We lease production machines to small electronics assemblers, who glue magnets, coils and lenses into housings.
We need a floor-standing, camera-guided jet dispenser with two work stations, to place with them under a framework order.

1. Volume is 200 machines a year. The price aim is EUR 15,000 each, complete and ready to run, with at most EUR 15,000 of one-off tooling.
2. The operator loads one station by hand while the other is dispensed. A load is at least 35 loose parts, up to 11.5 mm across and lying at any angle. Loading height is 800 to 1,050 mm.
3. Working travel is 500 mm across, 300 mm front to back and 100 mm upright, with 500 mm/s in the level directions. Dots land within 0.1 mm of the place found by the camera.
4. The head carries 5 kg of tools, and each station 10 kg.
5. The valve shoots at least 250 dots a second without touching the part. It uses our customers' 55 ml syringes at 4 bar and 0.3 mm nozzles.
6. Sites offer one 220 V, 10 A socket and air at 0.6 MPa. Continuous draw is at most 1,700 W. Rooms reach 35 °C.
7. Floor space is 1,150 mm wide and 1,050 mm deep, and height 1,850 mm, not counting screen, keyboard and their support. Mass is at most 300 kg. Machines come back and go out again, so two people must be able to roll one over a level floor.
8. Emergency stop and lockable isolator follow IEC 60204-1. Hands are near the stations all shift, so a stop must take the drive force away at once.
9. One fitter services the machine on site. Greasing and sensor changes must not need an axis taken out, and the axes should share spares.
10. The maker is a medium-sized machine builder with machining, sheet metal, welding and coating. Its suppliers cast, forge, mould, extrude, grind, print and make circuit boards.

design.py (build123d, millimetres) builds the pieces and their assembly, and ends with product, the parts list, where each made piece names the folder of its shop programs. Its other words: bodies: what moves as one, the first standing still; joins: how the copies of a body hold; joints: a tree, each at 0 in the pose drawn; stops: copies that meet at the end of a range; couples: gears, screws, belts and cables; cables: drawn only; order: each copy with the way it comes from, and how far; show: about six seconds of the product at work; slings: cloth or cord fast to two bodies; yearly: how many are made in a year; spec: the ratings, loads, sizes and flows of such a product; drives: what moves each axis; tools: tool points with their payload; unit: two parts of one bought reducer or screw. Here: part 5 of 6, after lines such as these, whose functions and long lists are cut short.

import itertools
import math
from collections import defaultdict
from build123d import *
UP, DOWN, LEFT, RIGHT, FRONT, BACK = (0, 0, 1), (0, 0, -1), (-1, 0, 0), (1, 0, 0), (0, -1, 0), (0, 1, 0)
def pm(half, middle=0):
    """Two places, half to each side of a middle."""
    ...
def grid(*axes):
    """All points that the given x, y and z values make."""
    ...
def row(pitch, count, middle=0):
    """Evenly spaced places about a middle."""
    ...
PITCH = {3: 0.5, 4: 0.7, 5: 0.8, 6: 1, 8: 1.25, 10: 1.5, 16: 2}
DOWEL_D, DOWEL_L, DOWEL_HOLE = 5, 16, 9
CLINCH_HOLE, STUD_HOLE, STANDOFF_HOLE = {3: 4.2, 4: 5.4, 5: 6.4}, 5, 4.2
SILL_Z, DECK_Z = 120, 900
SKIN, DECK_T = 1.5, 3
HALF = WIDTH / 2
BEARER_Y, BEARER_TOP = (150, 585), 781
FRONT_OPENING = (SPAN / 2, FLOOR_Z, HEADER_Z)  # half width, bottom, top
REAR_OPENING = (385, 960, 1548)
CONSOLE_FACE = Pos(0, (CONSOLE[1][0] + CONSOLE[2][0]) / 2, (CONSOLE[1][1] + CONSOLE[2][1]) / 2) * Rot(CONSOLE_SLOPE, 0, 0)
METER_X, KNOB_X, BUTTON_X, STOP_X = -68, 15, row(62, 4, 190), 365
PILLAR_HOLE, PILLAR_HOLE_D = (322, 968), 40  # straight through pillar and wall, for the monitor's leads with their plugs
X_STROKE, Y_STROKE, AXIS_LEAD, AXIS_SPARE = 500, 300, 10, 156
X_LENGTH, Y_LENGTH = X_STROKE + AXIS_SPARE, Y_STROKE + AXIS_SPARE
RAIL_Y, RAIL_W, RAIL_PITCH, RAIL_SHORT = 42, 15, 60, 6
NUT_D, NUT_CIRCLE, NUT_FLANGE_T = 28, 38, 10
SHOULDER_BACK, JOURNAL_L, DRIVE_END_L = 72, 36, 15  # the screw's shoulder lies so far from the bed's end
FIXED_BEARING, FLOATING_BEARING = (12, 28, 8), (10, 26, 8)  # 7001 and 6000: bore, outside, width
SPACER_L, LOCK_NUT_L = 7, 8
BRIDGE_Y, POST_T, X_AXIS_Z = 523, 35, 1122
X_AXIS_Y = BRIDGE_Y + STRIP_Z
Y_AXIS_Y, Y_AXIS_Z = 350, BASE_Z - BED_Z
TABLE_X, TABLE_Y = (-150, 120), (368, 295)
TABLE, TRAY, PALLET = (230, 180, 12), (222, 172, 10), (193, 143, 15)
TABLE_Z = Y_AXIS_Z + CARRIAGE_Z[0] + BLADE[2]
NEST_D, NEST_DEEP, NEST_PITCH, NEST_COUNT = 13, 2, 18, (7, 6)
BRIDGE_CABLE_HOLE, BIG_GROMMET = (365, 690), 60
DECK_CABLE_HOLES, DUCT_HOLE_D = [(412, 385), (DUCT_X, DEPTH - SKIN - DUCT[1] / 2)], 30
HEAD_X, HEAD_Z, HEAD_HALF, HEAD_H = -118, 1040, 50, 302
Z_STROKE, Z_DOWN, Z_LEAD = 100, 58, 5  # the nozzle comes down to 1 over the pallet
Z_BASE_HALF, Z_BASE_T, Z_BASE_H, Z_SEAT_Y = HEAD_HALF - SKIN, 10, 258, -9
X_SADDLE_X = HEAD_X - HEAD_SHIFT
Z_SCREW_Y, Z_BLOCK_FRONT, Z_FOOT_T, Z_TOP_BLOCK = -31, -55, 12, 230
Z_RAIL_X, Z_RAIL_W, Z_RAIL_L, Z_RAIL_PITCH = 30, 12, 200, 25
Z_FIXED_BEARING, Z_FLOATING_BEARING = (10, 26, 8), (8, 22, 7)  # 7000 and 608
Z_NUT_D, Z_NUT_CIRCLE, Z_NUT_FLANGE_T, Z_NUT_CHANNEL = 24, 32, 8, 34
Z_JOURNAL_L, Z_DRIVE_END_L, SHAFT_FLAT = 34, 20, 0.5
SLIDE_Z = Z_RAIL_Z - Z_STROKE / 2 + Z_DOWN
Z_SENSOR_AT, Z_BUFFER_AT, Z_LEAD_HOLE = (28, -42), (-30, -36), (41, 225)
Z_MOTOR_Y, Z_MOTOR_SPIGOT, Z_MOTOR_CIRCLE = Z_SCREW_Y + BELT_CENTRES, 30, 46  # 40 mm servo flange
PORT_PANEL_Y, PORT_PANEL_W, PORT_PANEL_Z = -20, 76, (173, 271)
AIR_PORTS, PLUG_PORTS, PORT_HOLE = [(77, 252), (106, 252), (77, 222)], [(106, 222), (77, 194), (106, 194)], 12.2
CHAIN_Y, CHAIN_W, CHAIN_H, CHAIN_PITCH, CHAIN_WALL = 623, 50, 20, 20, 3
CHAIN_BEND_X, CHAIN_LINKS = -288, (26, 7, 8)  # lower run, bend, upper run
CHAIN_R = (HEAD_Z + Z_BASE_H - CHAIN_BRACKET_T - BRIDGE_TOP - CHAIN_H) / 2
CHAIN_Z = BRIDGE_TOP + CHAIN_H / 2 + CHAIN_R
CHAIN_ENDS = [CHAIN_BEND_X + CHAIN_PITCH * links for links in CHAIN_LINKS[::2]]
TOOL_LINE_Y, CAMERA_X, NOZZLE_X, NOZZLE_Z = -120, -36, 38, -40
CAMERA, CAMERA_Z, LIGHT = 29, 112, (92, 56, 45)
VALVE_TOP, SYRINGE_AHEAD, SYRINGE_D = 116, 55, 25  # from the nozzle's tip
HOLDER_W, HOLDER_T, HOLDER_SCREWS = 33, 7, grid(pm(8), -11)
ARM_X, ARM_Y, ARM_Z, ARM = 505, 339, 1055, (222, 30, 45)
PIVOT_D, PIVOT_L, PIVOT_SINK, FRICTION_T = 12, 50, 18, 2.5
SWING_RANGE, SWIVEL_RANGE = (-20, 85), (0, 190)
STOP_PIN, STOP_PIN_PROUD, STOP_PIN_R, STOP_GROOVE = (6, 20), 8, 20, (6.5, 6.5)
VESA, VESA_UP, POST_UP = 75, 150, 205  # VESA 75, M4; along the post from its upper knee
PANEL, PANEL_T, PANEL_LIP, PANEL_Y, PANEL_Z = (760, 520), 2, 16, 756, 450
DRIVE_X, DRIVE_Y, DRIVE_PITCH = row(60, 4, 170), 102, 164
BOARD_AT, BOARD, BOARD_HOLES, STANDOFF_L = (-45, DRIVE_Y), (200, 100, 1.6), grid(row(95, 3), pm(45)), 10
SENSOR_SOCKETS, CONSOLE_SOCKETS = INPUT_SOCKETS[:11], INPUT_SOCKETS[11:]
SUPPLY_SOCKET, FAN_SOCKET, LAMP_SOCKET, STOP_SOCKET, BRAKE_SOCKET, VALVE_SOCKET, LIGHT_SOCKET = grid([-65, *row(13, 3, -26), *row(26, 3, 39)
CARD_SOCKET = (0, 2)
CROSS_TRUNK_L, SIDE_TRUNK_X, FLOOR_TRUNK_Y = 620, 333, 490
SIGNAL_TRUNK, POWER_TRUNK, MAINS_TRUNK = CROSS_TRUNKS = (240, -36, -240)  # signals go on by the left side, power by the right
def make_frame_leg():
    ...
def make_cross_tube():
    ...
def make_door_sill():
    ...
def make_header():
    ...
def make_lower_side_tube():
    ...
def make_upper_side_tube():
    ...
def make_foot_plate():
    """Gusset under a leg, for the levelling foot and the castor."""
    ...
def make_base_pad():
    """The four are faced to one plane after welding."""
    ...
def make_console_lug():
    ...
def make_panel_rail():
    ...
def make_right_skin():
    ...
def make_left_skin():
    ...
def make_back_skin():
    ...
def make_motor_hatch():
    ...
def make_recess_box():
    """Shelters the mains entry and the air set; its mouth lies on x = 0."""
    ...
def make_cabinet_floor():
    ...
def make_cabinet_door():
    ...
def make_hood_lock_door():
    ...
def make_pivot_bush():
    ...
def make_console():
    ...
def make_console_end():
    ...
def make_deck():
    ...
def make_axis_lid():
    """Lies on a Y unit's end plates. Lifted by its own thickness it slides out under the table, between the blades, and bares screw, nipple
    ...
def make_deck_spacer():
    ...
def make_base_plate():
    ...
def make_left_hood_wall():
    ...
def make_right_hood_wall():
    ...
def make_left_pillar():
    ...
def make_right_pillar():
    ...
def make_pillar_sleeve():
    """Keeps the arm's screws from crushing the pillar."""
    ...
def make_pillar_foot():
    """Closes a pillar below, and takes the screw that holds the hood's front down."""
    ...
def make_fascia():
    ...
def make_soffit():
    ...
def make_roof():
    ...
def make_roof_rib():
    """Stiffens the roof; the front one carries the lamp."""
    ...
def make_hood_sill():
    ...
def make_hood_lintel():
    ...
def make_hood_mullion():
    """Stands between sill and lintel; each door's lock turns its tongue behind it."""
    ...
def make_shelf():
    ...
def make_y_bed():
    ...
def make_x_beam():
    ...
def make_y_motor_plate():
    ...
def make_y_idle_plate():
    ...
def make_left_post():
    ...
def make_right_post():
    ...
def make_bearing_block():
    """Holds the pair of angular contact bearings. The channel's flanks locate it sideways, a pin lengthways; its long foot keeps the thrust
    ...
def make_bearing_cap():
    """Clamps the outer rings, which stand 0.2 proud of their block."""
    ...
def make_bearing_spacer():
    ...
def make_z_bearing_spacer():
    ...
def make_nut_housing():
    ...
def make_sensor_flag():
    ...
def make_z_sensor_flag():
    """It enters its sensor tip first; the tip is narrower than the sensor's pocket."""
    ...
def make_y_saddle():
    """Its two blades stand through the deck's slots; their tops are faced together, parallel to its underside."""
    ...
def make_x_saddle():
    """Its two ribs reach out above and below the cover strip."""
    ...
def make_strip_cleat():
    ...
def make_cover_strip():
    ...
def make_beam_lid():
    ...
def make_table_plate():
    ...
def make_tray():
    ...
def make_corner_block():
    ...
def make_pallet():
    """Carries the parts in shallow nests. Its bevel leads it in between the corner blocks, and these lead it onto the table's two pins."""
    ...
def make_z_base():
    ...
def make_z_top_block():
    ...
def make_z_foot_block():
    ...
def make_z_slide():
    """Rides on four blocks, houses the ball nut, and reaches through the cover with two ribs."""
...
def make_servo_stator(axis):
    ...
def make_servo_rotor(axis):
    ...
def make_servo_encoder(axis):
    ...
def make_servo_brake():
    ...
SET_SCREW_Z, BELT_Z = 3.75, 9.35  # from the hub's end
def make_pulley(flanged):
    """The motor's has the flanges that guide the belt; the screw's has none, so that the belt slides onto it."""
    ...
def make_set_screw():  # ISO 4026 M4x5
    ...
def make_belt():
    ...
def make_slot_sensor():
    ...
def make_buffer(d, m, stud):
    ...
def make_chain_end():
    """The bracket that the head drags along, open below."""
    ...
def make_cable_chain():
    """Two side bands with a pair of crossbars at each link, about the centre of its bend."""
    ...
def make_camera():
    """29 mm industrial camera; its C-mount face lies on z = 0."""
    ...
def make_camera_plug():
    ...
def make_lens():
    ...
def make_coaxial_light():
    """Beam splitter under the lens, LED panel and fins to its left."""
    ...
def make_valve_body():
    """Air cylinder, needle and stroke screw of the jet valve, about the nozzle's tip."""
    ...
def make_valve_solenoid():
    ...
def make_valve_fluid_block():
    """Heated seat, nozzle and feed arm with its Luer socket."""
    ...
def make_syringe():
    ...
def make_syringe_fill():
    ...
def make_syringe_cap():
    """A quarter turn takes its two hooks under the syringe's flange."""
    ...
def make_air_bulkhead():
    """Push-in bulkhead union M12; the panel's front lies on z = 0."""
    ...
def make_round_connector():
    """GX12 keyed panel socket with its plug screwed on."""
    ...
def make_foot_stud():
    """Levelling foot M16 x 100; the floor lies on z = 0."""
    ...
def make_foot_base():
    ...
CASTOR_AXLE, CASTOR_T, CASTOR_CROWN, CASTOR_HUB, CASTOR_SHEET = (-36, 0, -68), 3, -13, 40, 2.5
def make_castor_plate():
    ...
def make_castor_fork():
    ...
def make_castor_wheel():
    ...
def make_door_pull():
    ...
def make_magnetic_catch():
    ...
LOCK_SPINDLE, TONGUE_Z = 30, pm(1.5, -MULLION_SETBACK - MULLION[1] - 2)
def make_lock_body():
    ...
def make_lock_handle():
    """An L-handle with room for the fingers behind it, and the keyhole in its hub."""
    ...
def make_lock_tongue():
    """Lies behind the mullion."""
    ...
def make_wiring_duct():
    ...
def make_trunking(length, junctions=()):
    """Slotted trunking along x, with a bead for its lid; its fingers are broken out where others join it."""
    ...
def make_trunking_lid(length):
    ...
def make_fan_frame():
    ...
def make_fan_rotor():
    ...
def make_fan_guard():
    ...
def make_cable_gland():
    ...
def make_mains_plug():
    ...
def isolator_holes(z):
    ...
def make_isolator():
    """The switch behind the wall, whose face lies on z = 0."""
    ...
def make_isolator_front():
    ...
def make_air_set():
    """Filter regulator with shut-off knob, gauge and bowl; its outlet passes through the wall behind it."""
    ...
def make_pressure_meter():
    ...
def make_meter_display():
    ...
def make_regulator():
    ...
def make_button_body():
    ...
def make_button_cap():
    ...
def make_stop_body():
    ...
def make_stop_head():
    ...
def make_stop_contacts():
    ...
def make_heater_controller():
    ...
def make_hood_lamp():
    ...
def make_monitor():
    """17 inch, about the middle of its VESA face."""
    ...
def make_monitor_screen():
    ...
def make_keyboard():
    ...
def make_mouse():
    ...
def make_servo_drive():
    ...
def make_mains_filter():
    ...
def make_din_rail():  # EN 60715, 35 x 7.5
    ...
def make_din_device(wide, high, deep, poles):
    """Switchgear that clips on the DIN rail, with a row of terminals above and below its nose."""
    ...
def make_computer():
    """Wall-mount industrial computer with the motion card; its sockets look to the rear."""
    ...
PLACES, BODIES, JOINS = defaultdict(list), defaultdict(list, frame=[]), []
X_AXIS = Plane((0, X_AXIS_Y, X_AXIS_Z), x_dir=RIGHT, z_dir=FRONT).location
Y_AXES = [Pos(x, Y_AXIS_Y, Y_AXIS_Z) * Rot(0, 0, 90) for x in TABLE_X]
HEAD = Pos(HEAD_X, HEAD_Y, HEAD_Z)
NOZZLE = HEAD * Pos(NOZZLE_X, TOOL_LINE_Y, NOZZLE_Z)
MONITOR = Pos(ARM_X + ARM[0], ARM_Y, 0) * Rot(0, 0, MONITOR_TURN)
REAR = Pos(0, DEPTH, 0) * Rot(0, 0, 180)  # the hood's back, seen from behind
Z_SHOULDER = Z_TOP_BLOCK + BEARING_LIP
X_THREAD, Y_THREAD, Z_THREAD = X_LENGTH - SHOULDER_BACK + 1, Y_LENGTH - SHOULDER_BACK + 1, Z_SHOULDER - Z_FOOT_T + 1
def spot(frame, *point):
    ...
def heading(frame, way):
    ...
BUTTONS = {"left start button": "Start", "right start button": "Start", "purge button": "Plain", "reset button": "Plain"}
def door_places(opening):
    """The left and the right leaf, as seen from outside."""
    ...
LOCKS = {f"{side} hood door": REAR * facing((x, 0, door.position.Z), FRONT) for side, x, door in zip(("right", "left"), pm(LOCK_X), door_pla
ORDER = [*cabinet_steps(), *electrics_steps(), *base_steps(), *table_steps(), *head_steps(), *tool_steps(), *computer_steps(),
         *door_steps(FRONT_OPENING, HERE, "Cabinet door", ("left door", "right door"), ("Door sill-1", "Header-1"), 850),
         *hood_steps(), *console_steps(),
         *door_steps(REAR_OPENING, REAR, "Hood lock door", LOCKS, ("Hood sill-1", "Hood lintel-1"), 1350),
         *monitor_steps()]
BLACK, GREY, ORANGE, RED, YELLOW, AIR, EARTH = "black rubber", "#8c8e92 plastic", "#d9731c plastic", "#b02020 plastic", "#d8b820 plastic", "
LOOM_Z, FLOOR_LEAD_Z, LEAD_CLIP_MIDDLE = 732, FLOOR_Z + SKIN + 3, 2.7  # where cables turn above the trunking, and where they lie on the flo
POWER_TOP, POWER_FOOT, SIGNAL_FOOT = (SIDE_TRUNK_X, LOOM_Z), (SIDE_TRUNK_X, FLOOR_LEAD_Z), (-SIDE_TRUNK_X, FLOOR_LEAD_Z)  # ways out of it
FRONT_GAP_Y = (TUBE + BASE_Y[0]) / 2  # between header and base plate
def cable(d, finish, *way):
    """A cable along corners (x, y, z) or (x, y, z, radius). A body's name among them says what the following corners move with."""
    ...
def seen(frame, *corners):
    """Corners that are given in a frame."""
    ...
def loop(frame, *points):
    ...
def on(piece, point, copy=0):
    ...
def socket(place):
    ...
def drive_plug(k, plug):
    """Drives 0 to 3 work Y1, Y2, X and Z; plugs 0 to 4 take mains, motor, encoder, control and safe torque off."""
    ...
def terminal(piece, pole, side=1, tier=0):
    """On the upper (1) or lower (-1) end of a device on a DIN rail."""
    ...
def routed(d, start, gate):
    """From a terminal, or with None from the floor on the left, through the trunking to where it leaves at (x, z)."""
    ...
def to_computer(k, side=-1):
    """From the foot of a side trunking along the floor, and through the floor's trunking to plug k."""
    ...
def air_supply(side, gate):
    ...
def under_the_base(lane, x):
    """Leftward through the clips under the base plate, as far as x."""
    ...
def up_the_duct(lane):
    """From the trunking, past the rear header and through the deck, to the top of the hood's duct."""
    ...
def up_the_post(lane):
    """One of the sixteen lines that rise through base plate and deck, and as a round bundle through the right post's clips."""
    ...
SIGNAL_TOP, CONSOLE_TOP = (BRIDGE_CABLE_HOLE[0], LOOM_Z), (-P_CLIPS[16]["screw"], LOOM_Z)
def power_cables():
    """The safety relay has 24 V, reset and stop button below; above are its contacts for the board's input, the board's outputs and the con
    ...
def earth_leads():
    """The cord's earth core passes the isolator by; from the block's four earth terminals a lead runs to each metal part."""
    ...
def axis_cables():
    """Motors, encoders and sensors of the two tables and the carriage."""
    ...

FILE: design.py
def head_cables():
    """Everything that runs through the chain, from its front lane to its rear, and the loops from the connector panel to the tools."""
    high, (hole_x, hole_z) = CHAIN_Z + CHAIN_R - HEAD_Z, Z_LEAD_HOLE
    controller = on("Heater controller", (-15, 135, 30))

    def port(turn, place, rear):
        return seen(HEAD, (turn, 62, high), (place[0], 22, place[1]), (place[0], rear, place[1]))

    runs = [  # diameter, finish, way from its source to below the deck, x at which it turns into the head, way on the head
        (3, RED, routed(3, socket(BRAKE_SOCKET), POWER_TOP), 8, seen(HEAD, (8, 64, high), (8, 64, 190), (8, Z_MOTOR_Y + 20, 190))),
        (6, BLACK, routed(6, drive_plug(3, 1), POWER_TOP), 25, seen(HEAD, (25, Z_MOTOR_Y, high), (25, Z_MOTOR_Y, 222))),
        (5, BLACK, routed(5, drive_plug(3, 2), (DRIVE_X[3] + 4, LOOM_Z)), 33, seen(HEAD, (33, 62, high), (25, 62, 167), (25, Z_MOTOR_Y + 7, 167))),
        (2.5, BLACK, routed(2.5, socket(SENSOR_SOCKETS[9]), SIGNAL_TOP), hole_x - 1.5,
         seen(HEAD, (hole_x - 1.5, 45, high), (hole_x - 1.5, 15, hole_z), (hole_x - 1.5, -15, hole_z), (Z_SENSOR_AT[0] + 3, -35.5, hole_z))),
        (2.5, BLACK, routed(2.5, socket(SENSOR_SOCKETS[10]), SIGNAL_TOP), hole_x + 1.5,
         seen(HEAD, (hole_x + 1.5, 45, high), (hole_x + 1.5, 15, hole_z), (hole_x + 1.5, -19, hole_z), (46.5, -17, 205), (46.5, -17, 18), (Z_SENSOR_AT[0] + 3, -35.5, 18))),
        (4.5, BLACK, [*to_computer(5)[::-1], *routed(4.5, None, SIGNAL_TOP)], 62,
         [*seen(HEAD, (62, 62, high)), *loop(HEAD, (66, -20, 300), (45, -115, 298)), "slide", *loop(HEAD, (CAMERA_X, TOOL_LINE_Y, 232), (CAMERA_X, TOOL_LINE_Y, CAMERA_Z + CAMERA + 34))]),
        (4, AIR, air_supply(-1, SIGNAL_TOP), 71, port(71, AIR_PORTS[0], PORT_PANEL_Y + 16)),
        (4, AIR, [*under_the_base(2, CONSOLE_TOP[0] - 10), *behind_console(5, KNOB_X + 9, 38)][::-1], 78, port(78, AIR_PORTS[2], PORT_PANEL_Y + 16)),
        (3, BLACK, routed(3, socket(VALVE_SOCKET), POWER_TOP), 85, port(85, PLUG_PORTS[1], PORT_PANEL_Y + 10)),
        (3, BLACK, routed(3, socket(LIGHT_SOCKET), POWER_TOP), 103, port(103, PLUG_PORTS[0], PORT_PANEL_Y + 10)),
        (3, BLACK, [controller, (controller[0], 560, controller[2]), *up_the_duct(-6)[::-1], (*BRIDGE_CABLE_HOLE, LOOM_Z - 6)], 109, port(109, PLUG_PORTS[2], PORT_PANEL_Y + 10))]
    cables, edge, y, low = [], CHAIN_WALL + 0.75 - CHAIN_W / 2, BRIDGE_CABLE_HOLE[1], CHAIN_Z - CHAIN_R
    for k, (d, finish, source, turn, on_head) in enumerate(runs):
        lane, edge = edge + d / 2, edge + d + 0.2
        entry, line, bend = CHAIN_ENDS[0] + 43 - lane, CHAIN_Y + lane, CHAIN_BEND_X - CHAIN_R
        cables.append(cable(d, finish, *source, *up_the_post(k), (entry, y, low - 52 - 0.4 * lane), (entry, y, low), (entry, line, low),
                            (bend, line, low, CHAIN_R), "carriage", (bend, line, HEAD_Z + high, CHAIN_R), (HEAD_X + turn, line, HEAD_Z + high), *on_head))
    valve = NOZZLE_X + 25
    loops = [  # diameter, finish, port, its height over the panel, corners on the carriage, corners on the slide
        (3, BLACK, PLUG_PORTS[0], 30, [(112, -95, 222), (98, -95, 322)], [(15, -105, 280), (-100, -125, 130), (-135, -135, 25), (CAMERA_X + LIGHT[1] / 2 - LIGHT[0], -135, 12)]),
        (4, AIR, AIR_PORTS[2], 10.5, [(77, -70, 222), (150, -90, 245), (185, -105, 205)], [(NOZZLE_X, TOOL_LINE_Y - SYRINGE_AHEAD, 190), (NOZZLE_X, TOOL_LINE_Y - SYRINGE_AHEAD, 156)]),
        (4, AIR, AIR_PORTS[0], 10.5, [(77, -108, 266), (104, -108, 150)], [(112, -102, -18), (valve + 14, TOOL_LINE_Y, -4), (valve, TOOL_LINE_Y, 28)]),
        (3, GREY, PLUG_PORTS[1], 30, [(77, -88, 194), (70, -80, 130)], [(82, -72, 0), (88, -112, 5), (valve, TOOL_LINE_Y + 8, 40)]),
        (3, GREY, PLUG_PORTS[2], 30, [(106, -88, 194), (80, -80, 130)], [(76, -78, 15), (84, -124, 25), (72, -124, 66), (NOZZLE_X + 13, TOOL_LINE_Y - 4, 66)])]
    return cables + [cable(d, finish, "carriage", *loop(HEAD, (place[0], PORT_PANEL_Y - proud, place[1]), *first), "slide", *loop(HEAD, *then)) for d, finish, place, proud, first, then in loops]


def clipped(lane, x):
    """Forward in one of nine lanes through the bearers' clips, and across to x below the front gap."""
    middle = on("Loom clip", clip_middle(16))
    u, z = grid(row(4.5, 3, middle[0]), row(4.5, 3, middle[2]))[lane]
    return [(u, BEARER_Y[1] + 25, z), (u, BEARER_Y[0] - 40, z), (x, FRONT_GAP_Y, z)]


def behind_console(lane, x, deep):
    """From the clips up through the front gap to the back of a control."""
    corner = spot(CONSOLE_FACE, x, 0, -deep - 16)
    return [*clipped(lane, x), (x, FRONT_GAP_Y, corner[2]), corner, spot(CONSOLE_FACE, x, 0, -deep)]


def operator_cables():
    *controls, reset = [(1, METER_X - 6, 26), *[(lane, x, 37) for lane, x in zip((2, 6, 7, 8), BUTTON_X)]]
    cables = [cable(3, GREY, *routed(3, socket(place), CONSOLE_TOP), *behind_console(*control)) for place, control in zip(CONSOLE_SOCKETS, controls)]
    cables += [cable(3, GREY, *routed(3, terminal("Safety relay", 1, -1), CONSOLE_TOP), *behind_console(*reset)),
               cable(5, YELLOW, *routed(5, terminal("Safety relay", 2, -1), CONSOLE_TOP), *behind_console(4, STOP_X, 47)),
               cable(6, GREY, *routed(6, socket(CARD_SOCKET), SIGNAL_FOOT), *to_computer(0)),
               cable(4, AIR, *air_supply(1, CONSOLE_TOP), *behind_console(3, KNOB_X, 38)),
               cable(4, AIR, *seen(CONSOLE_FACE, (KNOB_X - 9, 0, -38), (KNOB_X - 9, 0, -58), (METER_X + 6, 0, -58), (METER_X + 6, 0, -26)))]
    (x, y), (clip_x, clip_y, clip_z), outside, slack_y = DECK_CABLE_HOLES[0], on("Loom clip", clip_middle(16), -1), HALF + 18, ARM_Y + 80
    way = [(clip_x, BEARER_Y[1] + 45, clip_z), (clip_x, clip_y - 20, clip_z), (x, y, clip_z), (x, y, DECK_Z + 20), (x, *PILLAR_HOLE), (outside, *PILLAR_HOLE),
           (outside, slack_y, PILLAR_HOLE[1]), (outside, slack_y, ARM_Z - 25)]
    _, behind, level = on("Arm clip", clip_middle(10))
    along_arm = [(ARM_X + 90, behind, level), (ARM_X + ARM[0], behind, level), (ARM_X + ARM[0], behind, ARM_Z - 25)]  # they turn under the swivel's axis
    ends = [seen(MONITOR * VESA_FACE, (plug, -265, 10), (plug, -185, 10)) for plug in (-95, -72)] + [seen(PLACES["Keyboard"][0], (-15, 110, 14), (-15, 62, 14))]
    sources = [routed(5, terminal("Terminal block", 11, -1), POWER_TOP), *[[*to_computer(k)[::-1], *routed(d, None, SIGNAL_TOP)] for k, d in ((6, 5), (7, 3))]]
    for d, source, shift, end in zip((5, 5, 3), sources, ((-2.5, 0), (2.5, 0), (0, 3.3)), ends):
        lane, on_arm = [(a + shift[0], b + shift[0], c + shift[1]) for a, b, c in way], [(a + shift[0], b + shift[1], c + shift[0]) for a, b, c in along_arm]
        cables.append(cable(d, BLACK, *source, *lane, "arm", *on_arm, "monitor", *end))
    return cables


CABLES = power_cables() + earth_leads() + axis_cables() + head_cables() + operator_cables()

# ======== What each piece is made of, or bought as
WHITE, SILVER = "#dcdcdc paint", "anodised aluminium"


def made(material, finish, *names):
    return {name: {"folder": name.lower().replace(" ", "_"), "material": material, "finish": finish} for name in names}


def bought(name, material, finish, grams, threads=(), **more):
    return {"bought": name, "material": material, "finish": finish, "grams": grams, **({"threads": list(threads)} if threads else {}), **more}


def thread(m, points, way, length, male=False, pitch=None):
    """Threads that run from the points along way."""
    return [{"male": male, "d": m, "pitch": pitch or PITCH[m], "from": list(p), "to": [a + length * b for a, b in zip(p, way)]} for p in points]


def axial(m, low, high, male=False, pitch=None):
    return thread(m, [(0, 0, low)], UP, high - low, male, pitch)


def axis_parts(axis, size, rail, d, lead, screw, motor, grams):
    guide = f"profile rail and carriage {'miniature ' * (size < 15)}{size}, standard, {rail} long, {11.4 if size == 15 else 2.84} kN"
    ball_screw = f"ball screw and nut {d} x {lead}, ground C5, thread {screw:.0f} long"
    return {f"{axis} rail": bought(guide, "bearing steel", "ground steel", round(rail * (1.45 if size == 15 else 0.65))),
            f"{axis} rail block": bought(guide, "bearing steel", "ground steel", 180 if size == 15 else 34, thread(GUIDES[size]["m"], guide_holes(size), DOWN, GUIDES[size]["deep"])),
            f"{axis} ball screw": bought(ball_screw, "bearing steel", "bright steel", round(0.006 * d * d * screw), axial(*((12, -JOURNAL_L) if d == 16 else (10, -Z_JOURNAL_L)), -22, True, 1)),
            f"{axis} ball nut": bought(ball_screw, "bearing steel", "grey steel", 240 if d == 16 else 130),
            f"{axis} servo stator": bought(motor, "aluminium", "aluminium", grams[0]),
            f"{axis} servo rotor": bought(motor, "steel", "bright steel", grams[1]),
            f"{axis} servo encoder": bought(motor, "PBT", "black plastic", grams[2])}


def bearing_parts(piece, name, grams):
    return {f"{piece} {ring} ring": bought(name, "bearing steel", "ground steel", share * grams) for ring, share in (("inner", 0.25), ("outer", 0.75))}


def panel_nut(m, pitch, high, grams, material="brass", finish="nickel"):
    return bought(f"panel nut M{m} x {pitch}", material, finish, grams, axial(m, 0, high, pitch=pitch))


Z_SERVO = "AC servo motor 40 mm, 220 V 100 W, 0.32 N m, 3000 rpm, 17 bit encoder, 24 V spring brake 0.32 N m"
JET_VALVE = "pneumatic jet valve 300 Hz, 24 V 5 W solenoid, 24 V 20 W nozzle heater with sensor and thermal fuse"
CASTOR, FOOT = "swivel castor, top plate 100 x 85, 80 x 30 nylon, 120 kg", "levelling foot M16 x 100, base 82, 800 kg"
FILLED_SYRINGE, DOOR_LOCK, FAN = "syringe 55 ml with Luer tip, filled with adhesive", "keyed quarter-turn cabinet lock with L-handle", "cabinet fan 120 x 25, 24 V 4 W"
METER, SCREEN_17 = "digital pressure meter 30 x 30, 24 V 1 W, with panel clip", "17 inch monitor 220 V 20 W, VESA 75"
START, PLAIN = "stainless push button switch 19 mm, momentary, 5 A, lit green 24 V", "stainless push button switch 19 mm, momentary, 5 A"
CHAIN = "cable chain 14 x 44, R 45, 41 links, end brackets with strain-relief combs"
STOP, RING_TERMINAL = "emergency stop button 22 mm, 32 mm head, twist release, yellow collar", "crimp ring terminal M5, blue, 1.5-2.5 mm2"

PIECES = {
    **made("mild steel S235", WHITE, "Door sill", "Frame leg", "Lower side tube", "Cross tube", "Header", "Upper side tube", "Base pad", "Panel rail", "Console lug", "Foot plate", "Pillar sleeve",
           "Pillar foot", "Hood mullion"),
    **made("steel DC01", WHITE, "Cabinet floor", "Left skin", "Right skin", "Recess box", "Back skin", "Motor hatch", "Cabinet door", "Console", "Console end", "Deck", "Hood sill", "Left pillar",
           "Right pillar", "Left hood wall", "Right hood wall", "Hood lintel", "Fascia", "Soffit", "Roof", "Roof rib", "Shelf", "Hood lock door", "Cover strip", "Beam lid",
           "Head cover", "Head top", "Head lid", "Head back", "Connector panel", "Axis lid"),
    **made("steel DC01", "zinc steel", "Sensor flag", "Z sensor flag", "Chain bracket", "Bearing cap"),
    **made("galvanised steel DX51D", "zinc steel", "Electrical panel"),
    **made("free-cutting steel 11SMnPb30", "blackened steel", "Bearing spacer", "Z bearing spacer"),
    **made("brass C360", "brass", "Pivot bush"),
    **made("aluminium 6063-T6", SILVER, "X beam", "Y bed"),
    **made("aluminium 6061-T6", "aluminium", "Base plate", "Deck spacer", "Guard post"),
    **made("aluminium 6061-T6", SILVER, "Left post", "Right post", "X saddle", "Strip cleat", "Y idle plate", "Y motor plate", "Nut housing", "Bearing block", "Z base",
           "Z top block", "Z foot block", "Z slide", "Z motor plate", "Tool plate", "Optics bracket", "Syringe holder", "Arm bracket", "Monitor arm", "Swivel block"),
    **made("aluminium 6061-T6", "#1a1a1c anodised", "Y saddle", "Table plate", "Valve mount"),
    **made("aluminium 5052-H32", SILVER, "Monitor post"),
    **made("aluminium 5052-H32", WHITE, "Keyboard tray"),
    **made("phenolic laminate", "#7a2a1c plastic", "Tray", "Pallet"),
    **made("acetal (POM)", "white plastic", "Corner block"),
    **made("PC", "clear", "Panel guard"),
    **made("FR4", "green plastic", "Interface board"),
    **axis_parts("X", 15, X_LENGTH - RAIL_SHORT, 16, AXIS_LEAD, X_THREAD, "AC servo motor 60 mm, 220 V 400 W, 1.27 N m, 3000 rpm, 17 bit encoder", (850, 300, 70)),
    **axis_parts("Y", 15, Y_LENGTH - RAIL_SHORT, 16, AXIS_LEAD, Y_THREAD, "AC servo motor 60 mm, 220 V 200 W, 0.64 N m, 3000 rpm, 17 bit encoder", (560, 200, 70)),
    **axis_parts("Z", 12, Z_RAIL_L, 12, Z_LEAD, Z_THREAD, Z_SERVO, (320, 90, 40)),
    "Z servo brake": bought(Z_SERVO, "steel", "black paint", 190),
    **bearing_parts("Fixed bearing", "angular contact ball bearing 7001, 12 x 28 x 8, matched pair", 22),
    **bearing_parts("Floating bearing", "BEARING 6000", 20),
    **bearing_parts("Z fixed bearing", "angular contact ball bearing 7000, 10 x 26 x 8, matched pair", 20),
    **bearing_parts("Z floating bearing", "BEARING 608", 12),
    "Lock nut M12": bought("bearing lock nut M12 x 1, self-locking", "steel", "blackened steel", 14, axial(12, 0, LOCK_NUT_L, pitch=1)),
    "Lock nut M10": bought("bearing lock nut M10 x 1, self-locking", "steel", "blackened steel", 12, axial(10, 0, LOCK_NUT_L, pitch=1)),
    "Circlip 10": bought("circlip for a 10 mm shaft, 1 thick", "spring steel", "blackened steel", 0.4),
    "Circlip 8": bought("circlip for an 8 mm shaft, 0.8 thick", "spring steel", "blackened steel", 0.2),
    "Coupling": bought("disc coupling 32 x 34 with clamp hubs, bores 10 and 14, 6 N m", "aluminium", "aluminium", 60, thread(3, [(x, -0.5, z) for x, _, z in COUPLING_SCREWS], FRONT, 6.5)),
    **{piece: bought(f"timing pulley HTD 3M, 30 teeth, 9 mm belt, bore 8, {flanges} flanges", "aluminium 6061", "aluminium", grams,
                     thread(4, [(4, 0, SET_SCREW_Z)], RIGHT, 6) + thread(4, [(0, 4, SET_SCREW_Z)], BACK, 6)) for piece, flanges, grams in (("Pulley", "two", 23), ("Plain pulley", "no", 21))},
    "Z belt": bought("timing belt HTD 3M, 9 wide, endless, 210 long, 70 teeth", "rubber", "black rubber", 4, flexible=True),
    "Slot sensor": bought("photoelectric slot sensor 24 V NPN, home and limit switch", "PBT", "black plastic", 3),
    "Buffer": bought("urethane buffer 16 x 14, 90 Shore A, with M4 stud", "rubber", "#c8902a rubber", 5, axial(4, -6, 0, True)),
    "Z buffer": bought("urethane buffer 20 x 14, 90 Shore A, with M6 stud", "rubber", "#c8902a rubber", 8, axial(6, -10, 0, True)),
    "Cable chain": bought(CHAIN, "PA6", "black plastic", 260, flexible=True),
    "Cable chain end": bought(CHAIN, "PA6", "black plastic", 7),
    "Camera": bought("industrial camera 29 x 29, 5 megapixels, USB 5 V 3 W, C-mount", "aluminium", "#22364a paint", 60,
                     thread(3, grid(0, CAMERA / 2, pm(10, CAMERA / 2)), FRONT, 5) + axial(25.4, 0, 2.5, pitch=0.794)),
    "Camera plug": bought("camera cable's keyed plug", "PVC", "black plastic", 10),
    "Lens": bought("C-mount lens 25 mm", "aluminium", "black paint", 80, axial(25.4, 0, 2.5, True, 0.794)),
    "Coaxial light": bought("coaxial LED light, blue, 24 V 5 W", "aluminium", "black paint", 260, thread(4, grid(0, LIGHT[1] / 2, pm(10)), FRONT, 7.5)),
    "Jet valve body": bought(JET_VALVE, "stainless steel 304", "stainless steel", 300, thread(3, [(x, y, VALVE_TOP) for x, y in HOLDER_SCREWS], DOWN, 7)),
    "Jet valve solenoid": bought(JET_VALVE, "aluminium", "black paint", 50),
    "Jet valve fluid block": bought(JET_VALVE, "stainless steel 304", "blackened steel", 80),
    "Syringe": bought(FILLED_SYRINGE, "PP", "clear", 14),
    "Syringe fill": bought(FILLED_SYRINGE, "epoxy", "#a01818 plastic", 10),
    "Syringe cap": bought("syringe air cap, bayonet, with O-ring", "acetal", "#17854a plastic", 14),
    "Air bulkhead": bought("push-in bulkhead union M12 for 4 mm tube", "brass", "#2a3f9c plastic", 14, axial(12, -16, 0, True, 1)),
    "Round connector": bought("circular connector GX12, socket and plug", "zinc", "nickel", 16, axial(12, -10, 0, True, 1)),
    "Foot stud": bought(FOOT, "zinc steel", "zinc steel", 220, axial(16, 40, 140, True)),
    "Foot base": bought(FOOT, "PA6", "black plastic", 80),
    "Castor plate": bought(CASTOR, "zinc steel", "zinc steel", 295),
    "Castor fork": bought(CASTOR, "steel", "black paint", 256),
    "Castor wheel": bought(CASTOR, "PA6", "#2a1c1a plastic", 101),
    "Door pull": bought("snap-in recessed pull 46 x 112, plated", "ABS", "#9a9c9e plastic", 22),
    "Magnetic catch": bought("magnetic catch 46 x 14, 4 kg, for a steel door", "ABS", "white plastic", 14),
    "Door lock body": bought(DOOR_LOCK, "PA6", "grey plastic", 50),
    "Door lock handle": bought(DOOR_LOCK, "zinc", "chrome", 70, axial(5, TONGUE_Z[0], TONGUE_Z[0] + 12)),
    "Door lock tongue": bought("lock tongue 45 long, 7 mm square", "zinc steel", "zinc steel", 28),
    "Wiring duct": bought("slotted wiring duct 50 x 40 with lid", "PVC", "#b4b8c0 plastic", 170),
    **{f"{kind} trunking{part}": bought(f"{name} 40 x 60, {length} long", "PVC", "#b4b8c0 plastic", round(per_mm * length)) for kind, length in (("Cross", CROSS_TRUNK_L), ("Side", PANEL[1]))
       for part, name, per_mm in (("", "slotted trunking", 0.23), (" lid", "snap-on lid for slotted trunking", 0.12))},
    "Fan guard": bought("wire finger guard 120 x 120", "steel", "chrome", 40),
    "Fan frame": bought(FAN, "PBT", "black plastic", 100),
    "Fan rotor": bought(FAN, "PBT", "dark grey plastic", 70),
    "Cable gland": bought("cable gland M20 with strain relief", "PA6", "black plastic", 10, axial(20, -9, 0, True, 1.5)),
    "Mains plug": bought("moulded three-pin mains plug 250 V 10 A", "PVC", "black plastic", 45),
    "Isolator": bought("rotary switch-disconnector 16 A, 0-1, 2-pole, 400 V, with terminal shroud", "PA6", "grey plastic", 70, thread(4, isolator_holes(-SKIN), DOWN, 12)),
    "Isolator front": bought("front plate 48 x 48 with grip knob, padlockable in OFF", "ABS", "#b4141c plastic", 20),
    "Air set": bought("air filter regulator G1/4 with shut-off and gauge, 0.6 MPa", "aluminium", "grey paint", 280),
    "Pressure meter": bought(METER, "PBT", "#d8d6cc plastic", 40),
    "Meter display": bought(METER, "PC", "#39423c plastic", 1),
    "Syringe regulator": bought("precision air regulator 0.4 MPa, panel mount", "aluminium", "#c4c2ba plastic", 140, axial(28, -SKIN, 7, True, 1)),
    "Start button body": bought(START, "stainless steel 304", "stainless steel", 22, axial(19, -16, 0, True, 1)),
    "Start button cap": bought(START, "PC", "#6fdc9a plastic", 2),
    "Plain button body": bought(PLAIN, "stainless steel 304", "stainless steel", 22, axial(19, -16, 0, True, 1)),
    "Plain button cap": bought(PLAIN, "stainless steel 304", "stainless steel", 4),
    "Emergency stop body": bought(STOP, "PA6", "#e08a14 plastic", 14, axial(22, -13, 0, True, 1.5)),
    "Emergency stop head": bought(STOP, "PA6", "#b4141c plastic", 9),
    "Emergency stop contacts": bought("contact block for emergency stop, 2 NC, 24 V", "PA6", "grey plastic", 28),
    "Heater controller": bought("nozzle temperature controller in a case, 24 V", "steel", "black paint", 600),
    "Hood lamp": bought("LED bar lamp 24 V 8 W", "aluminium", "white plastic", 220),
    "Monitor": bought(SCREEN_17, "ABS", "black plastic", 2360, thread(4, grid(pm(VESA / 2), pm(VESA / 2), 0), UP, 9)),
    "Monitor screen": bought(SCREEN_17, "glass", "#eef0f6 plastic", 240),
    "Keyboard": bought("compact USB keyboard", "ABS", "#303230 plastic", 400),
    "Mouse": bought("cordless mouse", "ABS", "black plastic", 80),
    "Servo drive": bought("AC servo drive 220 V, for motors to 400 W, 2.8 A, 9 A peak, two-channel STO input, dynamic brake", "PC", "dark grey plastic", 800),
    "Power supply": bought("power supply 24 V 150 W, 6.5 A, current-limited, 40 x 125 x 114, for DIN rail", "aluminium", "aluminium", 600),
    "Mains filter": bought("mains filter 250 V 10 A, shrouded terminals", "steel", "nickel", 200),
    "DIN rail": bought("DIN rail 35 x 7.5, 160 long", "zinc steel", "zinc steel", 55),
    "Circuit breaker": bought("circuit breaker 2 poles, 250 V C10, for DIN rail", "PA6", "white plastic", 220),
    "Contactor": bought("contactor 12 A, 24 V coil with suppressor, mirror contact, for DIN rail", "PA6", "grey plastic", 350),
    "Safety relay": bought("two-channel safety relay 24 V, 3 NO and 1 NC, monitored manual reset, for DIN rail", "PA6", "yellow plastic", 190),
    "Terminal block": bought("terminal block, 16 ways, 250 V 20 A, for DIN rail", "PA6", "grey plastic", 160),
    "Computer": bought("industrial computer 220 V 250 W with four-axis motion card", "steel", "dark grey paint", 7000),
    "Large grommet": bought("rubber grommet for a 60 mm hole, 3 mm panel", "rubber", "black rubber", 12, flexible=True),
    "Deck grommet": bought("rubber grommet for a 30 mm hole, 3 mm panel", "rubber", "black rubber", 4, flexible=True),
    "Monitor grommet": bought("rubber grommet for a 40 mm hole, 3 mm panel", "rubber", "black rubber", 6, flexible=True),
    "Hood grommet": bought("rubber grommet for a 40 mm hole, 1.5 mm panel", "rubber", "black rubber", 6, flexible=True),
    "Shoulder screw": bought("shoulder screw 12 x 50, M10, ISO 7379, 12.9", "alloy steel 12.9", "blackened steel", 67, axial(10, -16, -3, True)),
    "Friction washer": {"bought": "NYLON M12"},
    "Wave washer": {"bought": "DIN137 M12"},
    "Washer M10": {"bought": "ISO7089 M10"},
    "Nylon-insert nut M10": {"bought": "ISO7040 M10"},
    "Nylon-insert nut M5": {"bought": "ISO7040 M5"},
    "Serrated washer": bought("serrated lock washer DIN 6798 A 5.3", "spring steel", "zinc steel", 0.3),
    "Ring terminal": bought(RING_TERMINAL, "copper, tinned", "tin", 0.76),
    "Ring terminal sleeve": bought(RING_TERMINAL, "PVC", "blue plastic", 0.09),
    "Post clip": bought("nylon P-clip 25 mm, 12 wide, M5, black", "PA6", "black plastic", 2.3),
    "Loom clip": bought("nylon P-clip 16 mm, 12 wide, M5, black", "PA6", "black plastic", 1.6),
    "Arm clip": bought("nylon P-clip 10 mm, 10 wide, M4, black", "PA6", "black plastic", 0.8),
    "Lead clip": bought("self-adhesive flat cable clip 18 x 14", "PA6", "grey plastic", 0.6),
    "Dowel": {"bought": "ISO2338 5x16"},
    "Stop pin": {"bought": "ISO2338 6x20"},
    "Locating pin": bought("bullet-nose locating pin 5 x 25, press-fit shank, hardened", "bearing steel", "ground steel", 3.6),
    "Thumb screw": bought("knurled thumb screw DIN 653 M3 x 6", "steel", "blackened steel", 2.5, axial(3, -THUMB_SCREW_L, 0, True)),
    "Countersunk screw M3x10": {"bought": "ISO10642 M3x10", "finish": WHITE},
    "Guard stud": {"bought": "STUD M5x12"},
    "Diamond pin": bought("diamond locating pin 5 x 16, straight, slip-fit shank, hardened", "bearing steel", "ground steel", 2),
    "Clinch stud M5": {"bought": "STUD M5x12", "finish": WHITE},
    "Earth stud": {"bought": "STUD M5x12"},
    "Clinch stud M3": {"bought": "STUD M3x8", "finish": WHITE},
    **{f"Clinch nut M{m}": {"bought": f"CLINCH M{m}"} for m in CLINCH_HOLE},
    "Rivet nut M3": bought("blind rivet nut M3, flat head, sheet 0.5-2, steel", "zinc steel", "zinc steel", 0.9, axial(3, -8.2, -4.5)),
    "Rivet nut M5": bought("blind rivet nut M5, flat head, sheet 0.5-3, steel", "zinc steel", "zinc steel", 2, axial(5, -12, -6.5)),
    "Board standoff": {"bought": "STANDOFF M3x10"},
    "Weld nut M16": bought("hexagon weld nut DIN 929 M16, plain", "mild steel S235", "steel", 30, axial(16, 0, 13)),
    "Foot lock nut": {"bought": "ISO4035 M16"},
    "Gland nut": panel_nut(20, 1.5, 5, 1.5, "PA6", "black plastic"),
    "Regulator nut": panel_nut(28, 1, 4, 1, "acetal", "#c4c2ba plastic"),
    "Panel nut M22": panel_nut(22, 1.5, 6, 1.7, "PA6", "grey plastic"),
    "Panel nut M19": panel_nut(19, 1, 3, 3.5),
    "Panel nut M12": panel_nut(12, 1, 3, 2),
    "Hexagon bolt M8x12": {"bought": "ISO4017 M8x12"},
    "Nut M5": {"bought": "ISO4032 M5"},
    "Nut M4": {"bought": "ISO4032 M4"},
    "Nut M3": {"bought": "ISO4032 M3"},
    "Set screw M4x5, thread lock": {"bought": "ISO4026 M4x5"},
    **{name: {"bought": name.split(",")[0].replace("Cap screw", "ISO4762").replace("Button screw", "ISO7380")} for name in PLACES if name.startswith(("Cap screw", "Button screw"))},
}


# ======== How it moves
def joint(name, kind, on, moves, at, axis, limits=None, **more):
    return {"name": name, "type": kind, "on": on, "moves": moves, "at": list(at), "axis": list(axis), **({"range": list(limits)} if limits else {}), **more}


def drive(name, axis, copy, torque, lead, efficiency=0.9, **more):
    """Thrust and speed of a servo at 3000 rpm on its ball screw; the peak is three times the rated torque."""
    thrust = 2 * math.pi * efficiency * torque * 1000 / lead // 10 * 10
    return {"joint": name, "by": [f"{axis} servo stator-{copy}", f"{axis} servo rotor-{copy}"], "rated": thrust, "peak": 3 * thrust, "speed": 50 * lead, **more}

JOINTS = [
    joint("x", "slide", "frame", "carriage", (HEAD_X, X_AXIS_Y, X_AXIS_Z), RIGHT, pm(X_STROKE / 2, -X_SADDLE_X)),
    joint("z", "slide", "carriage", "slide", spot(HEAD, 0, Z_SCREW_Y, SLIDE_Z), UP, (-Z_DOWN, Z_STROKE - Z_DOWN)),
    joint("y1", "slide", "frame", "left table", (TABLE_X[0], TABLE_Y[0], Y_AXIS_Z), BACK, pm(Y_STROKE / 2, Y_AXIS_Y - TABLE_Y[0])),
    joint("y2", "slide", "frame", "right table", (TABLE_X[1], TABLE_Y[1], Y_AXIS_Z), BACK, pm(Y_STROKE / 2, Y_AXIS_Y - TABLE_Y[1])),
    joint("x screw", "hinge", "frame", "carriage screw", X_AXIS.position, RIGHT),
    joint("y1 screw", "hinge", "frame", "left table screw", Y_AXES[0].position, BACK),
    joint("y2 screw", "hinge", "frame", "right table screw", Y_AXES[1].position, BACK),
    joint("z screw", "hinge", "carriage", "slide screw", spot(HEAD, 0, Z_SCREW_Y, Z_SHOULDER), UP),
    joint("z motor", "hinge", "carriage", "slide motor", spot(HEAD, 0, Z_MOTOR_Y, Z_BASE_H), UP),
    joint("left door", "hinge", "frame", "left door", door_places(FRONT_OPENING)[0].position, DOWN, (0, 122)),
    joint("right door", "hinge", "frame", "right door", door_places(FRONT_OPENING)[1].position, UP, (0, 122)),
    joint("right hood door", "hinge", "frame", "right hood door", (REAR * door_places(REAR_OPENING)[0]).position, DOWN, (0, 132), after={"right hood lock": 90}),
    joint("left hood door", "hinge", "frame", "left hood door", (REAR * door_places(REAR_OPENING)[1]).position, UP, (0, 132), after={"left hood lock": 90}),
    *[joint(door.replace("door", "lock"), "hinge", door, f"{door} handle", spot(LOCKS[door], 0, LOCK_SPINDLE, 0), way, (0, 90), holds_by=[f"Door lock body-{k}", f"Door lock handle-{k}"])
      for k, door, way in zip((1, 2), LOCKS, (FRONT, BACK))],
    joint("arm swing", "hinge", "frame", "arm", (ARM_X, ARM_Y, ARM_Z), UP, SWING_RANGE, holds_by=["Friction washer-1", "Monitor arm-1"]),
    joint("monitor swivel", "hinge", "arm", "monitor", (ARM_X + ARM[0], ARM_Y, SWIVEL_Z), UP, SWIVEL_RANGE, holds_by=["Friction washer-2", "Monitor arm-1"]),
    # The stop latches and the four buttons spring back, by what is inside them
    joint("emergency stop", "slide", "frame", "stop button", spot(CONSOLE_FACE, STOP_X, 0, 0), heading(CONSOLE_FACE, DOWN), (0, 5), holds_by=["Emergency stop body-1", "Emergency stop head-1"]),
    *[joint(body, "slide", "frame", body, spot(CONSOLE_FACE, x, 0, 0), heading(CONSOLE_FACE, DOWN), (0, 2.5), holds_by=[BODIES[body][0].replace("cap", "body"), BODIES[body][0]])
      for x, body in zip(BUTTON_X, BUTTONS)],
    *[joint(f"castor swivel {k}", "hinge", "frame", f"castor fork {k}", place.position, UP) for k, place in enumerate(PLACES["Castor fork"], 1)],
    *[joint(f"castor axle {k}", "hinge", f"castor fork {k}", f"castor wheel {k}", spot(place, *CASTOR_AXLE), heading(place, BACK)) for k, place in enumerate(PLACES["Castor wheel"], 1)],
]


def over(table, column, line):
    """The joint values that bring a pallet's nest under the nozzle."""
    return {"x": TABLE_X[table] + NEST_PITCH * column - NOZZLE.position.X, f"y{table + 1}": NOZZLE.position.Y - TABLE_Y[table] - NEST_PITCH * line}


JET_Z = TABLE_Z + TABLE[2] + TRAY[2] + PALLET[2] + 2 - NOZZLE.position.Z  # the valve jets from 2 over the work

SHOW = [
    {"move": {**over(0, 0, 0), "x": TABLE_X[0] - HEAD_X - CAMERA_X, "y2": -90}, "seconds": 0.6},
    {"move": {**over(0, -3, -2.5), "z": JET_Z}, "seconds": 0.7},
    {"move": over(0, 3, -2.5), "seconds": 0.7, "steady": True},
    {"move": over(0, 3, 2.5), "seconds": 0.4},
    {"move": over(0, -3, 2.5), "seconds": 0.7, "steady": True},
    {"move": {**over(1, 0, 0), "x": TABLE_X[1] - HEAD_X - CAMERA_X, "z": 20, "y1": -160}, "seconds": 1.4},
    {"move": {**over(1, 3, -2.5), "z": JET_Z}, "seconds": 0.6},
    {"move": over(1, -3, -2.5), "seconds": 0.7, "steady": True},
    {"move": {"x": 0, "z": 0, "y1": 0, "y2": 0}, "seconds": 1},
]


def copies(piece, shape):
    return [place * shape for place in PLACES[piece]]


if __name__ == "__main__":
    assembly = Compound(children=[
        *copies("Door sill", make_door_sill()),  # Door sill
        *copies("Frame leg", make_frame_leg()),  # Frame leg
        *copies("Lower side tube", make_lower_side_tube()),  # Lower side tube
        *copies("Cross tube", make_cross_tube()),  # Cross tube
        *copies("Header", make_header()),  # Header
        *copies("Upper side tube", make_upper_side_tube()),  # Upper side tube
        *copies("Base pad", make_base_pad()),  # Base pad
        *copies("Panel rail", make_panel_rail()),  # Panel rail
        *copies("Console lug", make_console_lug()),  # Console lug
        *copies("Foot plate", make_foot_plate()),  # Foot plate
        *copies("Cabinet floor", make_cabinet_floor()),  # Cabinet floor
        *copies("Left skin", make_left_skin()),  # Left skin
        *copies("Right skin", make_right_skin()),  # Right skin
        *copies("Recess box", make_recess_box()),  # Recess box
        *copies("Back skin", make_back_skin()),  # Back skin
        *copies("Motor hatch", make_motor_hatch()),  # Motor hatch
        *copies("Cabinet door", make_cabinet_door()),  # Cabinet door
        *copies("Pivot bush", make_pivot_bush()),  # Pivot bush
        *copies("Console", make_console()),  # Console
        *copies("Console end", make_console_end()),  # Console end
        *copies("Deck", make_deck()),  # Deck
        *copies("Axis lid", make_axis_lid()),  # Axis lid
        *copies("Deck spacer", make_deck_spacer()),  # Deck spacer
        *copies("Base plate", make_base_plate()),  # Base plate
        *copies("Electrical panel", make_electrical_panel()),  # Electrical panel
        *copies("Panel guard", make_panel_guard()),  # Panel guard
        *copies("Guard post", make_guard_post()),  # Guard post
        *copies("Interface board", make_interface_board()),  # Interface board
        *copies("Hood sill", make_hood_sill()),  # Hood sill
        *copies("Left pillar", make_left_pillar()),  # Left pillar
        *copies("Right pillar", make_right_pillar()),  # Right pillar
        *copies("Pillar sleeve", make_pillar_sleeve()),  # Pillar sleeve
        *copies("Pillar foot", make_pillar_foot()),  # Pillar foot
        *copies("Left hood wall", make_left_hood_wall()),  # Left hood wall
        *copies("Right hood wall", make_right_hood_wall()),  # Right hood wall
        *copies("Hood lintel", make_hood_lintel()),  # Hood lintel
        *copies("Hood mullion", make_hood_mullion()),  # Hood mullion
        *copies("Fascia", make_fascia()),  # Fascia
        *copies("Soffit", make_soffit()),  # Soffit
        *copies("Roof", make_roof()),  # Roof
        *copies("Roof rib", make_roof_rib()),  # Roof rib
        *copies("Shelf", make_shelf()),  # Shelf
        *copies("Hood lock door", make_hood_lock_door()),  # Hood lock door
        *copies("X beam", make_x_beam()),  # X beam
        *copies("Left post", make_left_post()),  # Left post
        *copies("Right post", make_right_post()),  # Right post
        *copies("X saddle", make_x_saddle()),  # X saddle
        *copies("Strip cleat", make_strip_cleat()),  # Strip cleat
        *copies("Cover strip", make_cover_strip()),  # Cover strip
        *copies("Beam lid", make_beam_lid()),  # Beam lid
        *copies("Y bed", make_y_bed()),  # Y bed
        *copies("Y idle plate", make_y_idle_plate()),  # Y idle plate
        *copies("Y motor plate", make_y_motor_plate()),  # Y motor plate
        *copies("Y saddle", make_y_saddle()),  # Y saddle
        *copies("Nut housing", make_nut_housing()),  # Nut housing
        *copies("Bearing block", make_bearing_block()),  # Bearing block
        *copies("Bearing cap", make_bearing_cap()),  # Bearing cap
        *copies("Bearing spacer", make_bearing_spacer()),  # Bearing spacer
        *copies("Sensor flag", make_sensor_flag()),  # Sensor flag
        *copies("Z sensor flag", make_z_sensor_flag()),  # Z sensor flag
        *copies("Table plate", make_table_plate()),  # Table plate
        *copies("Tray", make_tray()),  # Tray
        *copies("Corner block", make_corner_block()),  # Corner block
        *copies("Pallet", make_pallet()),  # Pallet
        *copies("Z base", make_z_base()),  # Z base
        *copies("Z top block", make_z_top_block()),  # Z top block
        *copies("Z foot block", make_z_foot_block()),  # Z foot block
        *copies("Z bearing spacer", make_z_bearing_spacer()),  # Z bearing spacer
        *copies("Z slide", make_z_slide()),  # Z slide
        *copies("Z motor plate", make_z_motor_plate()),  # Z motor plate
        *copies("Chain bracket", make_chain_bracket()),  # Chain bracket
        *copies("Head cover", make_head_cover()),  # Head cover
        *copies("Head top", make_head_top()),  # Head top
        *copies("Head lid", make_head_lid()),  # Head lid
        *copies("Head back", make_head_back()),  # Head back
        *copies("Connector panel", make_connector_panel()),  # Connector panel
        *copies("Tool plate", make_tool_plate()),  # Tool plate
        *copies("Optics bracket", make_optics_bracket()),  # Optics bracket
        *copies("Valve mount", make_valve_mount()),  # Valve mount
        *copies("Syringe holder", make_syringe_holder()),  # Syringe holder
        *copies("Arm bracket", make_arm_bracket()),  # Arm bracket
        *copies("Monitor arm", make_monitor_arm()),  # Monitor arm
        *copies("Swivel block", make_swivel_block()),  # Swivel block
        *copies("Monitor post", make_monitor_post()),  # Monitor post
        *copies("Keyboard tray", make_keyboard_tray()),  # Keyboard tray
        *copies("X rail", make_rail(15, X_LENGTH - RAIL_SHORT)),  # X rail
        *copies("X rail block", make_rail_block(15)),  # X rail block
        *copies("Y rail", make_rail(15, Y_LENGTH - RAIL_SHORT)),  # Y rail
        *copies("Y rail block", make_rail_block(15)),  # Y rail block
        *copies("Z rail", make_rail(12, Z_RAIL_L)),  # Z rail
        *copies("Z rail block", make_rail_block(12)),  # Z rail block
        *copies("X ball screw", make_ball_screw(16, X_THREAD, FIXED_BEARING, FLOATING_BEARING, 1)),  # X ball screw
        *copies("X ball nut", make_ball_nut(16, NUT_D, 57, 48, 40, NUT_FLANGE_T, NUT_CIRCLE)),  # X ball nut
        *copies("Y ball screw", make_ball_screw(16, Y_THREAD, FIXED_BEARING, FLOATING_BEARING, 1)),  # Y ball screw
        *copies("Y ball nut", make_ball_nut(16, NUT_D, 57, 48, 40, NUT_FLANGE_T, NUT_CIRCLE)),  # Y ball nut
        *copies("Z ball screw", make_ball_screw(12, Z_THREAD, Z_FIXED_BEARING, Z_FLOATING_BEARING, 0.8, Z_JOURNAL_L, Z_DRIVE_END_L, (RIGHT, BACK))),  # Z ball screw
        *copies("Z ball nut", make_ball_nut(12, Z_NUT_D, 40, 40, 30, Z_NUT_FLANGE_T, Z_NUT_CIRCLE)),  # Z ball nut
        *copies("Fixed bearing inner ring", make_inner_ring(*FIXED_BEARING)),  # Fixed bearing inner ring
        *copies("Fixed bearing outer ring", make_outer_ring(*FIXED_BEARING)),  # Fixed bearing outer ring
        *copies("Floating bearing inner ring", make_inner_ring(*FLOATING_BEARING)),  # Floating bearing inner ring
        *copies("Floating bearing outer ring", make_outer_ring(*FLOATING_BEARING)),  # Floating bearing outer ring
        *copies("Z fixed bearing inner ring", make_inner_ring(*Z_FIXED_BEARING)),  # Z fixed bearing inner ring
        *copies("Z fixed bearing outer ring", make_outer_ring(*Z_FIXED_BEARING)),  # Z fixed bearing outer ring
        *copies("Z floating bearing inner ring", make_inner_ring(*Z_FLOATING_BEARING)),  # Z floating bearing inner ring
        *copies("Z floating bearing outer ring", make_outer_ring(*Z_FLOATING_BEARING)),  # Z floating bearing outer ring
        *copies("Lock nut M12", make_lock_nut(12)),  # Lock nut M12
        *copies("Lock nut M10", make_lock_nut(10)),  # Lock nut M10
        *copies("Circlip 10", make_circlip(9.6, 1)),  # Circlip 10
        *copies("Circlip 8", make_circlip(7.6, 0.8)),  # Circlip 8
        *copies("Coupling", make_coupling()),  # Coupling
        *copies("X servo stator", make_servo_stator("X")),  # X servo stator
        *copies("X servo rotor", make_servo_rotor("X")),  # X servo rotor
        *copies("X servo encoder", make_servo_encoder("X")),  # X servo encoder
        *copies("Y servo stator", make_servo_stator("Y")),  # Y servo stator
        *copies("Y servo rotor", make_servo_rotor("Y")),  # Y servo rotor
        *copies("Y servo encoder", make_servo_encoder("Y")),  # Y servo encoder
        *copies("Z servo stator", make_servo_stator("Z")),  # Z servo stator
        *copies("Z servo rotor", make_servo_rotor("Z")),  # Z servo rotor
        *copies("Z servo encoder", make_servo_encoder("Z")),  # Z servo encoder
        *copies("Z servo brake", make_servo_brake()),  # Z servo brake
        *copies("Pulley", make_pulley(True)),  # Pulley
        *copies("Plain pulley", make_pulley(False)),  # Plain pulley
        *copies("Z belt", make_belt()),  # Z belt
        *copies("Slot sensor", make_slot_sensor()),  # Slot sensor
        *copies("Buffer", make_buffer(16, 4, 6)),  # Buffer
        *copies("Z buffer", make_buffer(20, 6, 10)),  # Z buffer
        *copies("Cable chain", make_cable_chain()),  # Cable chain
        *copies("Cable chain end", make_chain_end()),  # Cable chain end
        *copies("Camera", make_camera()),  # Camera
        *copies("Camera plug", make_camera_plug()),  # Camera plug
        *copies("Lens", make_lens()),  # Lens
        *copies("Coaxial light", make_coaxial_light()),  # Coaxial light
        *copies("Jet valve body", make_valve_body()),  # Jet valve body
        *copies("Jet valve solenoid", make_valve_solenoid()),  # Jet valve solenoid
        *copies("Jet valve fluid block", make_valve_fluid_block()),  # Jet valve fluid block
        *copies("Syringe", make_syringe()),  # Syringe
        *copies("Syringe fill", make_syringe_fill()),  # Syringe fill
        *copies("Syringe cap", make_syringe_cap()),  # Syringe cap
        *copies("Air bulkhead", make_air_bulkhead()),  # Air bulkhead
        *copies("Round connector", make_round_connector()),  # Round connector
        *copies("Foot stud", make_foot_stud()),  # Foot stud
        *copies("Foot base", make_foot_base()),  # Foot base
        *copies("Castor plate", make_castor_plate()),  # Castor plate
        *copies("Castor fork", make_castor_fork()),  # Castor fork
        *copies("Castor wheel", make_castor_wheel()),  # Castor wheel
        *copies("Door pull", make_door_pull()),  # Door pull
        *copies("Magnetic catch", make_magnetic_catch()),  # Magnetic catch
        *copies("Door lock body", make_lock_body()),  # Door lock body
        *copies("Door lock handle", make_lock_handle()),  # Door lock handle
        *copies("Door lock tongue", make_lock_tongue()),  # Door lock tongue
        *copies("Wiring duct", make_wiring_duct()),  # Wiring duct
        *copies("Cross trunking", make_trunking(CROSS_TRUNK_L)),  # Cross trunking
        *copies("Cross trunking lid", make_trunking_lid(CROSS_TRUNK_L)),  # Cross trunking lid
        *copies("Side trunking", make_trunking(PANEL[1], CROSS_TRUNKS)),  # Side trunking
        *copies("Side trunking lid", make_trunking_lid(PANEL[1])),  # Side trunking lid
        *copies("Fan frame", make_fan_frame()),  # Fan frame
        *copies("Fan rotor", make_fan_rotor()),  # Fan rotor
        *copies("Fan guard", make_fan_guard()),  # Fan guard
        *copies("Cable gland", make_cable_gland()),  # Cable gland
        *copies("Mains plug", make_mains_plug()),  # Mains plug
        *copies("Isolator", make_isolator()),  # Isolator
        *copies("Isolator front", make_isolator_front()),  # Isolator front
        *copies("Air set", make_air_set()),  # Air set
        *copies("Pressure meter", make_pressure_meter()),  # Pressure meter
        *copies("Meter display", make_meter_display()),  # Meter display
        *copies("Syringe regulator", make_regulator()),  # Syringe regulator
        *copies("Start button body", make_button_body()),  # Start button body
        *copies("Start button cap", make_button_cap()),  # Start button cap
        *copies("Plain button body", make_button_body()),  # Plain button body
        *copies("Plain button cap", make_button_cap()),  # Plain button cap
        *copies("Emergency stop body", make_stop_body()),  # Emergency stop body
        *copies("Emergency stop head", make_stop_head()),  # Emergency stop head
        *copies("Emergency stop contacts", make_stop_contacts()),  # Emergency stop contacts
        *copies("Heater controller", make_heater_controller()),  # Heater controller
        *copies("Hood lamp", make_hood_lamp()),  # Hood lamp
        *copies("Monitor", make_monitor()),  # Monitor
        *copies("Monitor screen", make_monitor_screen()),  # Monitor screen
        *copies("Keyboard", make_keyboard()),  # Keyboard
        *copies("Mouse", make_mouse()),  # Mouse
        *copies("Servo drive", make_servo_drive()),  # Servo drive
        *copies("Power supply", make_din_device(40, 125, 117, 3)),  # Power supply
        *copies("Mains filter", make_mains_filter()),  # Mains filter
        *copies("DIN rail", make_din_rail()),  # DIN rail
        *copies("Circuit breaker", make_din_device(36, 82, 76, 2)),  # Circuit breaker
        *copies("Contactor", make_din_device(45, 78, 88, 4)),  # Contactor
        *copies("Safety relay", make_din_device(22.5, 100, 114, 3)),  # Safety relay
        *copies("Terminal block", make_din_device(104, 70, 50, 16)),  # Terminal block
        *copies("Computer", make_computer()),  # Computer
        *copies("Large grommet", make_grommet(BIG_GROMMET, DECK_T)),  # Large grommet
        *copies("Deck grommet", make_grommet(DUCT_HOLE_D, DECK_T)),  # Deck grommet
        *copies("Monitor grommet", make_grommet(PILLAR_HOLE_D, DECK_T)),  # Monitor grommet
        *copies("Hood grommet", make_grommet(PILLAR_HOLE_D, SKIN)),  # Hood grommet
        *copies("Shoulder screw", make_shoulder_screw()),  # Shoulder screw
        *copies("Friction washer", make_ring(13, 24, FRICTION_T)),  # Friction washer
        *copies("Wave washer", make_ring(13, 24, 0.5)),  # Wave washer
        *copies("Washer M10", make_ring(10.5, 20, 2)),  # Washer M10
        *copies("Nylon-insert nut M10", make_insert_nut(10, 16, 8.4, 11.4)),  # Nylon-insert nut M10
        *copies("Nylon-insert nut M5", make_insert_nut(5, 8, 4.7, 6.2)),  # Nylon-insert nut M5
        *copies("Serrated washer", make_ring(5.3, 10, 1)),  # Serrated washer
        *copies("Ring terminal", make_ring_terminal()),  # Ring terminal
        *copies("Ring terminal sleeve", make_ring_terminal_sleeve()),  # Ring terminal sleeve
        *copies("Loom clip", make_p_clip(16)),  # Loom clip
        *copies("Post clip", make_p_clip(25)),  # Post clip
        *copies("Arm clip", make_p_clip(10)),  # Arm clip
        *copies("Lead clip", make_lead_clip()),  # Lead clip
        *copies("Dowel", make_pin(DOWEL_D, DOWEL_L)),  # Dowel
        *copies("Diamond pin", make_diamond_pin()),  # Diamond pin
        *copies("Locating pin", make_locating_pin()),  # Locating pin
        *copies("Stop pin", make_pin(*STOP_PIN)),  # Stop pin
        *copies("Clinch stud M5", make_pin(5, 12)),  # Clinch stud M5
        *copies("Earth stud", make_pin(5, 12)),  # Earth stud
        *copies("Guard stud", make_pin(5, 12)),  # Guard stud
        *copies("Clinch stud M3", make_pin(3, 8)),  # Clinch stud M3
        *copies("Clinch nut M3", make_clinch_nut(3, 6.3, 1.5)),  # Clinch nut M3
        *copies("Clinch nut M4", make_clinch_nut(4, 7.9, 2)),  # Clinch nut M4
        *copies("Clinch nut M5", make_clinch_nut(5, 8.7, 2)),  # Clinch nut M5
        *copies("Rivet nut M3", make_rivet_nut(3, 8, 4.5, 8.2)),  # Rivet nut M3
        *copies("Rivet nut M5", make_rivet_nut(5, 10, 6.5, 12)),  # Rivet nut M5
        *copies("Board standoff", make_ring(3, STANDOFF_HOLE, STANDOFF_L)),  # Board standoff
        *copies("Weld nut M16", make_nut(16, 24, 13)),  # Weld nut M16
        *copies("Foot lock nut", make_nut(16, 24, 8)),  # Foot lock nut
        *copies("Gland nut", make_nut(20, 26, 5)),  # Gland nut
        *copies("Regulator nut", make_ring(28, 32, 4)),  # Regulator nut
        *copies("Panel nut M22", make_nut(22, 27, 6)),  # Panel nut M22
        *copies("Panel nut M19", make_nut(19, 22, 3)),  # Panel nut M19
        *copies("Panel nut M12", make_nut(12, 15, 3)),  # Panel nut M12
        *copies("Hexagon bolt M8x12", make_hexagon_bolt()),  # Hexagon bolt M8x12
        *copies("Nut M5", make_nut(5, 8, 4.7)),  # Nut M5
        *copies("Nut M4", make_nut(4, 7, 3.2)),  # Nut M4
        *copies("Nut M3", make_nut(3, 5.5, 2.4)),  # Nut M3
        *copies("Thumb screw", make_thumb_screw()),  # Thumb screw
        *copies("Countersunk screw M3x10", make_countersunk_screw(3, 10)),  # Countersunk screw M3x10
        *copies("Set screw M4x5, thread lock", make_set_screw()),  # Set screw M4x5, thread lock
        *copies("Button screw M3x6", make_button_screw(3, 6)),  # Button screw M3x6
        *copies("Button screw M3x6, thread lock", make_button_screw(3, 6)),  # Button screw M3x6, thread lock
        *copies("Button screw M3x8", make_button_screw(3, 8)),  # Button screw M3x8
        *copies("Button screw M3x8, thread lock", make_button_screw(3, 8)),  # Button screw M3x8, thread lock
        *copies("Button screw M3x12", make_button_screw(3, 12)),  # Button screw M3x12
        *copies("Button screw M4x8", make_button_screw(4, 8)),  # Button screw M4x8
        *copies("Button screw M4x8, thread lock", make_button_screw(4, 8)),  # Button screw M4x8, thread lock
        *copies("Button screw M4x10", make_button_screw(4, 10)),  # Button screw M4x10
        *copies("Button screw M4x10, thread lock", make_button_screw(4, 10)),  # Button screw M4x10, thread lock
